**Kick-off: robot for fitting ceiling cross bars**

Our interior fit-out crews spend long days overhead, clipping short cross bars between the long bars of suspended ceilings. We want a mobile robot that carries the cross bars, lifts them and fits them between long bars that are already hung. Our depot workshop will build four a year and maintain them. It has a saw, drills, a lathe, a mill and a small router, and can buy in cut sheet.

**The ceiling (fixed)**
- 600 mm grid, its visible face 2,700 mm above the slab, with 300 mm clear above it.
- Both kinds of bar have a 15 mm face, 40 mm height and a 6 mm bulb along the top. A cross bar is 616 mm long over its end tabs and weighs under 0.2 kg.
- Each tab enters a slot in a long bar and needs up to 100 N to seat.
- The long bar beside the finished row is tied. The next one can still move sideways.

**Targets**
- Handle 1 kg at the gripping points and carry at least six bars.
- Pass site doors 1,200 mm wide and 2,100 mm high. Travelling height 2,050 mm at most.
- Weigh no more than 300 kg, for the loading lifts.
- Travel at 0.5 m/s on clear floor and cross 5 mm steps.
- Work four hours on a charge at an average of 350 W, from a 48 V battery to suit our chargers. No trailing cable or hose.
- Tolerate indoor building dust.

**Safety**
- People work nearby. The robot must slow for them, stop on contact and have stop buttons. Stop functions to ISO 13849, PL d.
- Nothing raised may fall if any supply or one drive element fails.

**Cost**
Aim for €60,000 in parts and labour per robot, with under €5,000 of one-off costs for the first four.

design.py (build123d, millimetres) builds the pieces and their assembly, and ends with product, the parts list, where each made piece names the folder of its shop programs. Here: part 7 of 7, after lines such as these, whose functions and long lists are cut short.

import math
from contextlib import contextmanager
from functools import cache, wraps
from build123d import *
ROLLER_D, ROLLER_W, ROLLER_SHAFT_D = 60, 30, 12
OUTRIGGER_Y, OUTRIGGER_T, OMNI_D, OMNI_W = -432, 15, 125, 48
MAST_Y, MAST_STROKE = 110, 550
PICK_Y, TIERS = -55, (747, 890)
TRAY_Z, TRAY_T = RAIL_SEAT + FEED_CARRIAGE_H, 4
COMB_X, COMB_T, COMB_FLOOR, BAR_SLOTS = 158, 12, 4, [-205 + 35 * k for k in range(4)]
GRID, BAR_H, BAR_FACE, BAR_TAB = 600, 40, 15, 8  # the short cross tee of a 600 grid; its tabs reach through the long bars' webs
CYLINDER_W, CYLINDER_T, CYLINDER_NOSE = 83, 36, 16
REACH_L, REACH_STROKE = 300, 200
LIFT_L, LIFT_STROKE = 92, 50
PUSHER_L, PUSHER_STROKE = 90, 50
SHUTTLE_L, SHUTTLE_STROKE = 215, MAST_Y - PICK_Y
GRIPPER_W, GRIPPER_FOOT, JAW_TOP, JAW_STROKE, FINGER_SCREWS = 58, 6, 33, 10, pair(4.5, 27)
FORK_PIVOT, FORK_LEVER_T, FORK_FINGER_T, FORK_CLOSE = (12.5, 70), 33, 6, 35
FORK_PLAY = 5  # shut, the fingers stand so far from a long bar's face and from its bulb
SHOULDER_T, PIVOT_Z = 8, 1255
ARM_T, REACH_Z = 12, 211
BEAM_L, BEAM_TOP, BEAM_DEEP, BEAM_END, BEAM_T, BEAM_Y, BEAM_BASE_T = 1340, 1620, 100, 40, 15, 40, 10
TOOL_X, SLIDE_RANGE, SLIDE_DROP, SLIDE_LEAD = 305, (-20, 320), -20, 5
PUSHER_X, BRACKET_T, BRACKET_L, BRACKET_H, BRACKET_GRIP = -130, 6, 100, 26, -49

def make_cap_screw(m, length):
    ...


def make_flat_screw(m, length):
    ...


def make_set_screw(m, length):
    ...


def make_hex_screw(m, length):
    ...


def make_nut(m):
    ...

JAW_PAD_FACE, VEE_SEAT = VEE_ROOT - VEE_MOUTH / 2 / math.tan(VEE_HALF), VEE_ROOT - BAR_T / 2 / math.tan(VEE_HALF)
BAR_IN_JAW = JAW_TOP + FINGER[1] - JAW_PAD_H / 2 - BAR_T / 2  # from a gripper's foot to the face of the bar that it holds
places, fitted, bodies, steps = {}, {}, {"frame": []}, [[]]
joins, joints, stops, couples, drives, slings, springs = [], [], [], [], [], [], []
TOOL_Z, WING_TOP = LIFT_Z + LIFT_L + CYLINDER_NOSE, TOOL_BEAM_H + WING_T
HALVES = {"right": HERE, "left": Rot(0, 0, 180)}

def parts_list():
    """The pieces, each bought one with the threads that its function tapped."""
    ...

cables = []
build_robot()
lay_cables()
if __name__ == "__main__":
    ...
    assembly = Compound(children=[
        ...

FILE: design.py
        *[at * make_cap_screw(6, 25) for at in places["Cap screw M6x25"]],  # Cap screw M6x25
        *[at * make_cap_screw(8, 22) for at in places["Cap screw M8x22"]],  # Cap screw M8x22
        *[at * make_cap_screw(8, 25) for at in places["Cap screw M8x25"]],  # Cap screw M8x25
        *[at * make_cap_screw(8, 35) for at in places["Cap screw M8x35"]],  # Cap screw M8x35
        *[at * make_cap_screw(8, 45) for at in places["Cap screw M8x45"]],  # Cap screw M8x45
        *[at * make_flat_screw(3, 8) for at in places["Flat screw M3x8"]],  # Flat screw M3x8
        *[at * make_flat_screw(4, 12) for at in places["Flat screw M4x12"]],  # Flat screw M4x12
        *[at * make_flat_screw(5, 12) for at in places["Flat screw M5x12"]],  # Flat screw M5x12
        *[at * make_flat_screw(5, 16) for at in places["Flat screw M5x16"]],  # Flat screw M5x16
        *[at * make_flat_screw(5, 20) for at in places["Flat screw M5x20"]],  # Flat screw M5x20
        *[at * make_flat_screw(5, 25) for at in places["Flat screw M5x25"]],  # Flat screw M5x25
        *[at * make_flat_screw(5, 35) for at in places["Flat screw M5x35"]],  # Flat screw M5x35
        *[at * make_flat_screw(6, 20) for at in places["Flat screw M6x20"]],  # Flat screw M6x20
        *[at * make_hex_screw(8, 65) for at in places["Hex screw M8x65"]],  # Hex screw M8x65
        *[at * make_hex_screw(8, 80) for at in places["Hex screw M8x80"]],  # Hex screw M8x80
        *[at * make_nut(6) for at in places["Nut M6"]],  # Nut M6
        *[at * make_nut(8) for at in places["Nut M8"]],  # Nut M8
        *[at * make_nut(12) for at in places["Nut M12"]],  # Nut M12
        *[at * make_set_screw(4, 6) for at in places["Set screw M4x6"]],  # Set screw M4x6
        places["Set screw M4x8"][0] * make_set_screw(4, 8),  # Set screw M4x8-1
        *[at * make_set_screw(5, 6) for at in places["Set screw M5x6"]],  # Set screw M5x6
        *[at * make_set_screw(5, 10) for at in places["Set screw M5x10"]],  # Set screw M5x10
        places["Set screw M6x12"][0] * make_set_screw(6, 12),  # Set screw M6x12-1
        *[at * make_set_screw(8, 12) for at in places["Set screw M8x12"]],  # Set screw M8x12
    ])
    TRAVEL = 300
    SPIN = round(math.degrees(TRAVEL / (ROLLER_D / 2)))
    TRAIL = round(math.degrees(TRAVEL / (OMNI_D / 2)) * math.cos(math.radians(30)))
    GRIP, ON_GRID = VEE_SEAT - BAR_FACE / 2, GRID / 2 - TOOL_X
    JAW_X, HOLD = PUSHER_X + PUSHER_L + CYLINDER_NOSE + BRACKET_GRIP, 270  # a tool's jaw from its forks, with the pusher in; and from the middle of the bar that it holds
    SHIFT = HOLD - GRID / 2 - JAW_X  # the bar comes up so far off the middle, which takes its left tab 27 clear of the long bar's face
    TILTED = math.sqrt(4 * HOLD ** 2 - LIFT_STROKE ** 2) - HOLD  # the right jaw from the middle, with its lift down
    LAST_RISE, SPREAD, LAST_PUSH = 3, 38, 4  # less the fork's play the spread bows a free bar by 33, which takes 17 N and gives 18.5 at the slot, where a tab needs 15.5
    ARM_L = REACH_Z + REACH_L + CYLINDER_NOSE + BAR_IN_JAW  # from the picker's axis to a bar's face in its jaws
    BAR_LEVEL = BEAM_TOP + TOOL_Z + LIFT_STROKE + WING_TOP + CYLINDER_T / 2 + BRACKET_H + BAR_IN_JAW  # of that face in the tools' jaws, and in the centre jaw
    PICK_MAST = (TIERS[1] + TRAY_Z + TRAY_T + COMB_FLOOR + BAR_H + ARM_L + REACH_STROKE - PIVOT_Z) / 2

    def both(**moves):
        return {f"{hand} {name.replace('_', ' ')}": value for hand in HALVES for name, value in moves.items()}

    def floating(slide, jaw):
        """The right slide at that place, and its vented pusher where the bar in its jaw takes it."""
        return {"right slide": slide, "right pusher": jaw - TOOL_X - slide - JAW_X}

    TAKE = HOLD - TOOL_X - JAW_X - PUSHER_STROKE
    product = {
        "name": "Ceiling cross-bar installing robot",
        "yearly": 4,
        "pieces": parts_list(),
        "bodies": bodies,
        "joins": joins,
        "joints": joints,
        "stops": stops,
        "couples": couples,
        "slings": slings,
        "springs": springs,
        "drives": drives,
        "rolls": {"along": [1, 0, 0], "wheels": [[f"ball {k}.turn", f"Ball-{k}"] for k in (1, 2, 3)], "driven_by": "ball 2.turn"},
        "tools": [{"on": f"Gripper-{k}", "at": list((fitted[f"Gripper-{k}"][1] * Pos(0, 0, JAW_TOP + 15)).position), "payload_kg": 1} for k in (1, 2, 3, 4)],
        "carries": [{"on": [f"Comb-{k}", f"Comb-{k + 1}"], "newtons": 100} for k in (1, 3)],
        # Rails
        #   48 V: battery, 60 A fuse, isolator, contactors 1 and 2, fuse block 1, all in 10 mm2, as are the leads of the converter and the charging socket.
        #     The resistor across contactor 2 charges the drivers first. The drives together draw 29 A rated; they aren't run to their peaks at once.
        #     Fuse block 1: 15 A and 2 x 1.5 mm2 to each wheel driver; 25 A and 2 x 2.5 mm2 to the mast driver; 20 A and 2 x 2.5 mm2 up the mast chain to
        #     fuse block 3: 15 A to the swing's driver, and 5 A and 2 x 0.75 mm2 to those of the skew and the slides.
        #     15 A and 2 x 1.5 mm2 to the brake chopper, which takes the sinking head's 200 W and holds the bus under 56 V when the contactors are open
        #   24 V, 20 A: converter, ahead of the contactors, with fused outlets for board 1, computer 1 (2 A), the compressor (6.5 A) and, at 15 A and in 2 x 1.5 mm2,
        #     fuse block 2: board 2, stepper driver (2 x 1.7 A), both safety relays, computer 2 (2 A) and, at 5 A up the mast chain,
        #     fuse block 4: board 3, Ethernet switch, bus junction, and each tool's sensor box (red plus, orange minus)
        #     The boards feed only their own relay, inputs and outputs. The servo drivers make the brakes' 24 V.
        #   5 V: each control board's own regulator; computer 1's USB for the depth camera. The cameras take their power over Ethernet, the scanners from safety relay 1.
        #   air, 0.5 MPa: compressor, receiver, regulator, mast chain, pressure unit, two manifolds of six valves
        #     Manifold 1: reach; picker jaw and rod lock; left lift; left pusher; right lift; right pusher. Manifold 2: shuttle; centre jaw; left forks; left jaw; right jaw; right forks
        #     Closed-centre 5/3 valves for reach, shuttle and lifts; exhaust-centre ones for the pushers, which so can float; twin 3/2 valves open jaws and forks, and free the lock
        #     Speed controllers set the shuttle and the reach's out stroke to 200 mm/s, and its in stroke, on which the lock stops it, to 100: 1 mm in 10 ms
        # Motors; each orange cable carries the phases, the brake and the encoder
        #   wheel motors 1 to 3, 200 W, 13 A peak: servo drivers 1 to 3 in the base
        #   mast motor, 400 W, 26 A peak, and the screw's brake: servo driver 4 in the cabinet, down the riser
        #   swing (200 W), skew (50 W), right and left slide (60 W): servo drivers 5 to 8 in the white box; these and the mast have absolute encoders
        #   feed motors 1 and 2: the stepper driver in the cabinet, grey cables under the rack
        # CAN, from each unit's out to the next one's in: computer 1, drivers 1 to 3, board 1, driver 4, stepper driver, computer 2, board 2, mast chain,
        #   drivers 5 to 8, board 3, bus junction; from there valves, input box and both sensor boxes (yellow)
        #   Its two ends, computer 1 and the bus junction, are terminated with 120 ohm; computer 2's terminator is switched off
        # Ethernet: both scanners to computer 1; computer 2, up the mast chain (green), to the switch, and from it to each camera
        # Inputs
        #   board 1: contactor 2's mirror contact. Board 2: the rack's home switches and the bar sensors, which the picked bar passes
        #   board 3: pressure unit, the reach's position (0 to 10 V, read in steps of 0.3 mm), and the picker jaw's two reed switches
        #   input box: the slides' limit switches, and the reed switches of shuttle and centre jaw
        #   each tool's sensor box: laser sensor, and the reed switches of lift, pusher, jaw and both forks
        # Outputs: compressor from board 2; signal tower from board 3
        # Stop (yellow): two safety relays, joined by their safe link. Relay 2, in the cabinet, reads both stop buttons and the reset button beside them;
        #   relay 1, in the base, reads both scanners' safety outputs and the loop of six safety strips. Any of these stops all axes; only the reset button starts them again.
        #   At once, relay 2 opens two contacts in the lead of the screw's brake, takes torque and brake supply from drivers 4 to 8 by their safety inputs, and drops the
        #   relays of boards 2 and 3, which pass the steppers' enable and the valves' supply: the brakes and the rod lock fall in, and springs shut the jaws and forks.
        #   The wheels stop on a ramp of 0.8 m/s2, or 0.4 with the mast raised, which lifts no ball; after 0.8 s relay 1 opens the safety inputs of drivers 1 to 3, contactor 1, whose mirror contact
        #   it watches, and the relay of board 1, which passes contactor 2's coil.
        #   Safe speed limit: 0.1 m/s, more only while the scanners' far fields are clear and the mast is down
        "cables": cables,
        "order": steps[0],
        "show": [
            # To the work; the tools run out of the bar's way
            {"move": {"wheel motor 1": SPIN, "wheel motor 2": -SPIN / 2, "wheel motor 3": -SPIN / 2, "omni wheel 2": TRAIL, "omni wheel 3": -TRAIL, "mast": 300,
                      "upper feed": PICK_Y - BAR_SLOTS[2], **both(slide=200)}, "seconds": 0.7},
            # The picker takes a bar by its face, and turns it face down
            {"move": {"swing": 180}, "seconds": 0.5},
            {"move": {"mast": PICK_MAST, "reach": REACH_STROKE}, "seconds": 0.3},
            {"move": {"picker jaw": GRIP}, "seconds": 0.15},
            {"move": {"mast": 300, "reach": 0}, "seconds": 0.3},
            {"move": {"swing": 0}, "seconds": 0.5},
            # The centre jaw comes under it, takes it over where the rod lock stops it, levels it in its grooves and brings it in line with the tools
            {"move": {"reach": REACH_STROKE, "upper feed": 0}, "seconds": 0.2},
            {"move": {"shuttle": SHUTTLE_STROKE, "lower feed": PICK_Y - BAR_SLOTS[2]}, "seconds": 0.3},
            {"move": {"reach": BAR_LEVEL - PIVOT_Z - ARM_L}, "seconds": 0.2},
            {"move": {"centre jaw": GRIP, "picker jaw": 0}, "seconds": 0.15},
            {"move": {"reach": 0}, "seconds": 0.2},
            {"move": {"shuttle": 0, "skew": 10, "left slide": ON_GRID + SHIFT, **floating(TAKE, HOLD)}, "seconds": 0.4},
            {"move": {"skew": 0, **both(lift=LIFT_STROKE)}, "seconds": 0.25},
            {"move": {**both(jaw=GRIP), "centre jaw": 0}, "seconds": 0.15},
            # The left long bar is tied by the finished row, and isn't bowed; for a row on the right the tools change parts. From here on the right pusher is vented, and floats.
            # The bar is shifted to the right and tilted by 5 degrees, so that it rises clear of the left long bar and stays 11 under the right one
            {"move": {"left slide": ON_GRID, "right lift": 0, **floating(TAKE + SHIFT, TILTED + SHIFT)}, "seconds": 0.3},
            {"move": {"mast": MAST_STROKE - LAST_RISE / 2}, "seconds": 0.5},
            # The left forks back the tied bar, and the left pusher drives the tab through its slot until it stalls
            {"move": {"left fork 1": FORK_CLOSE, "left fork 2": FORK_CLOSE}, "seconds": 0.15},
            {"move": {"left pusher": SHIFT, **floating(ON_GRID, TILTED)}, "seconds": 0.3},
            # The leading right fork, far from the last cross bar, bows the free bar out; the left jaw lets go, and the right end swings up to its slot
            {"move": {"right fork 1": FORK_CLOSE, "left jaw": 0}, "seconds": 0.15},
            {"move": {"mast": MAST_STROKE, **floating(ON_GRID + SPREAD, TILTED)}, "seconds": 0.25},
            {"move": {"right lift": LIFT_STROKE, **floating(ON_GRID + SPREAD, HOLD)}, "seconds": 0.25},
            # The long bar springs back onto the tab, and both right forks press it home
            {"move": floating(ON_GRID + LAST_PUSH, HOLD), "seconds": 0.25},
            {"move": {"right fork 2": FORK_CLOSE}, "seconds": 0.15},
            {"move": floating(ON_GRID - FORK_PLAY, HOLD), "seconds": 0.15},
            {"move": {"right jaw": 0, **both(fork_1=0, fork_2=0)}, "seconds": 0.15},
        ],
        "spec": {
            "grams": 205000,
            "size": [None, None, 2050],
            "volts": 48,
            "watts": 350,
            "run_hours": 4,
            "work": [{"drive": f"{hand} slide", "by": "motor", "out": f"{hand} slide", "travel": SLIDE_RANGE[1] - SLIDE_RANGE[0], "newtons": 100, "rated": 210} for hand in HALVES],
            "loads": [{"joint": f"{hand} {name}", "newtons": newtons} for hand in HALVES for name, newtons in (("pusher", 155), ("slide", 210))],
        },
    }
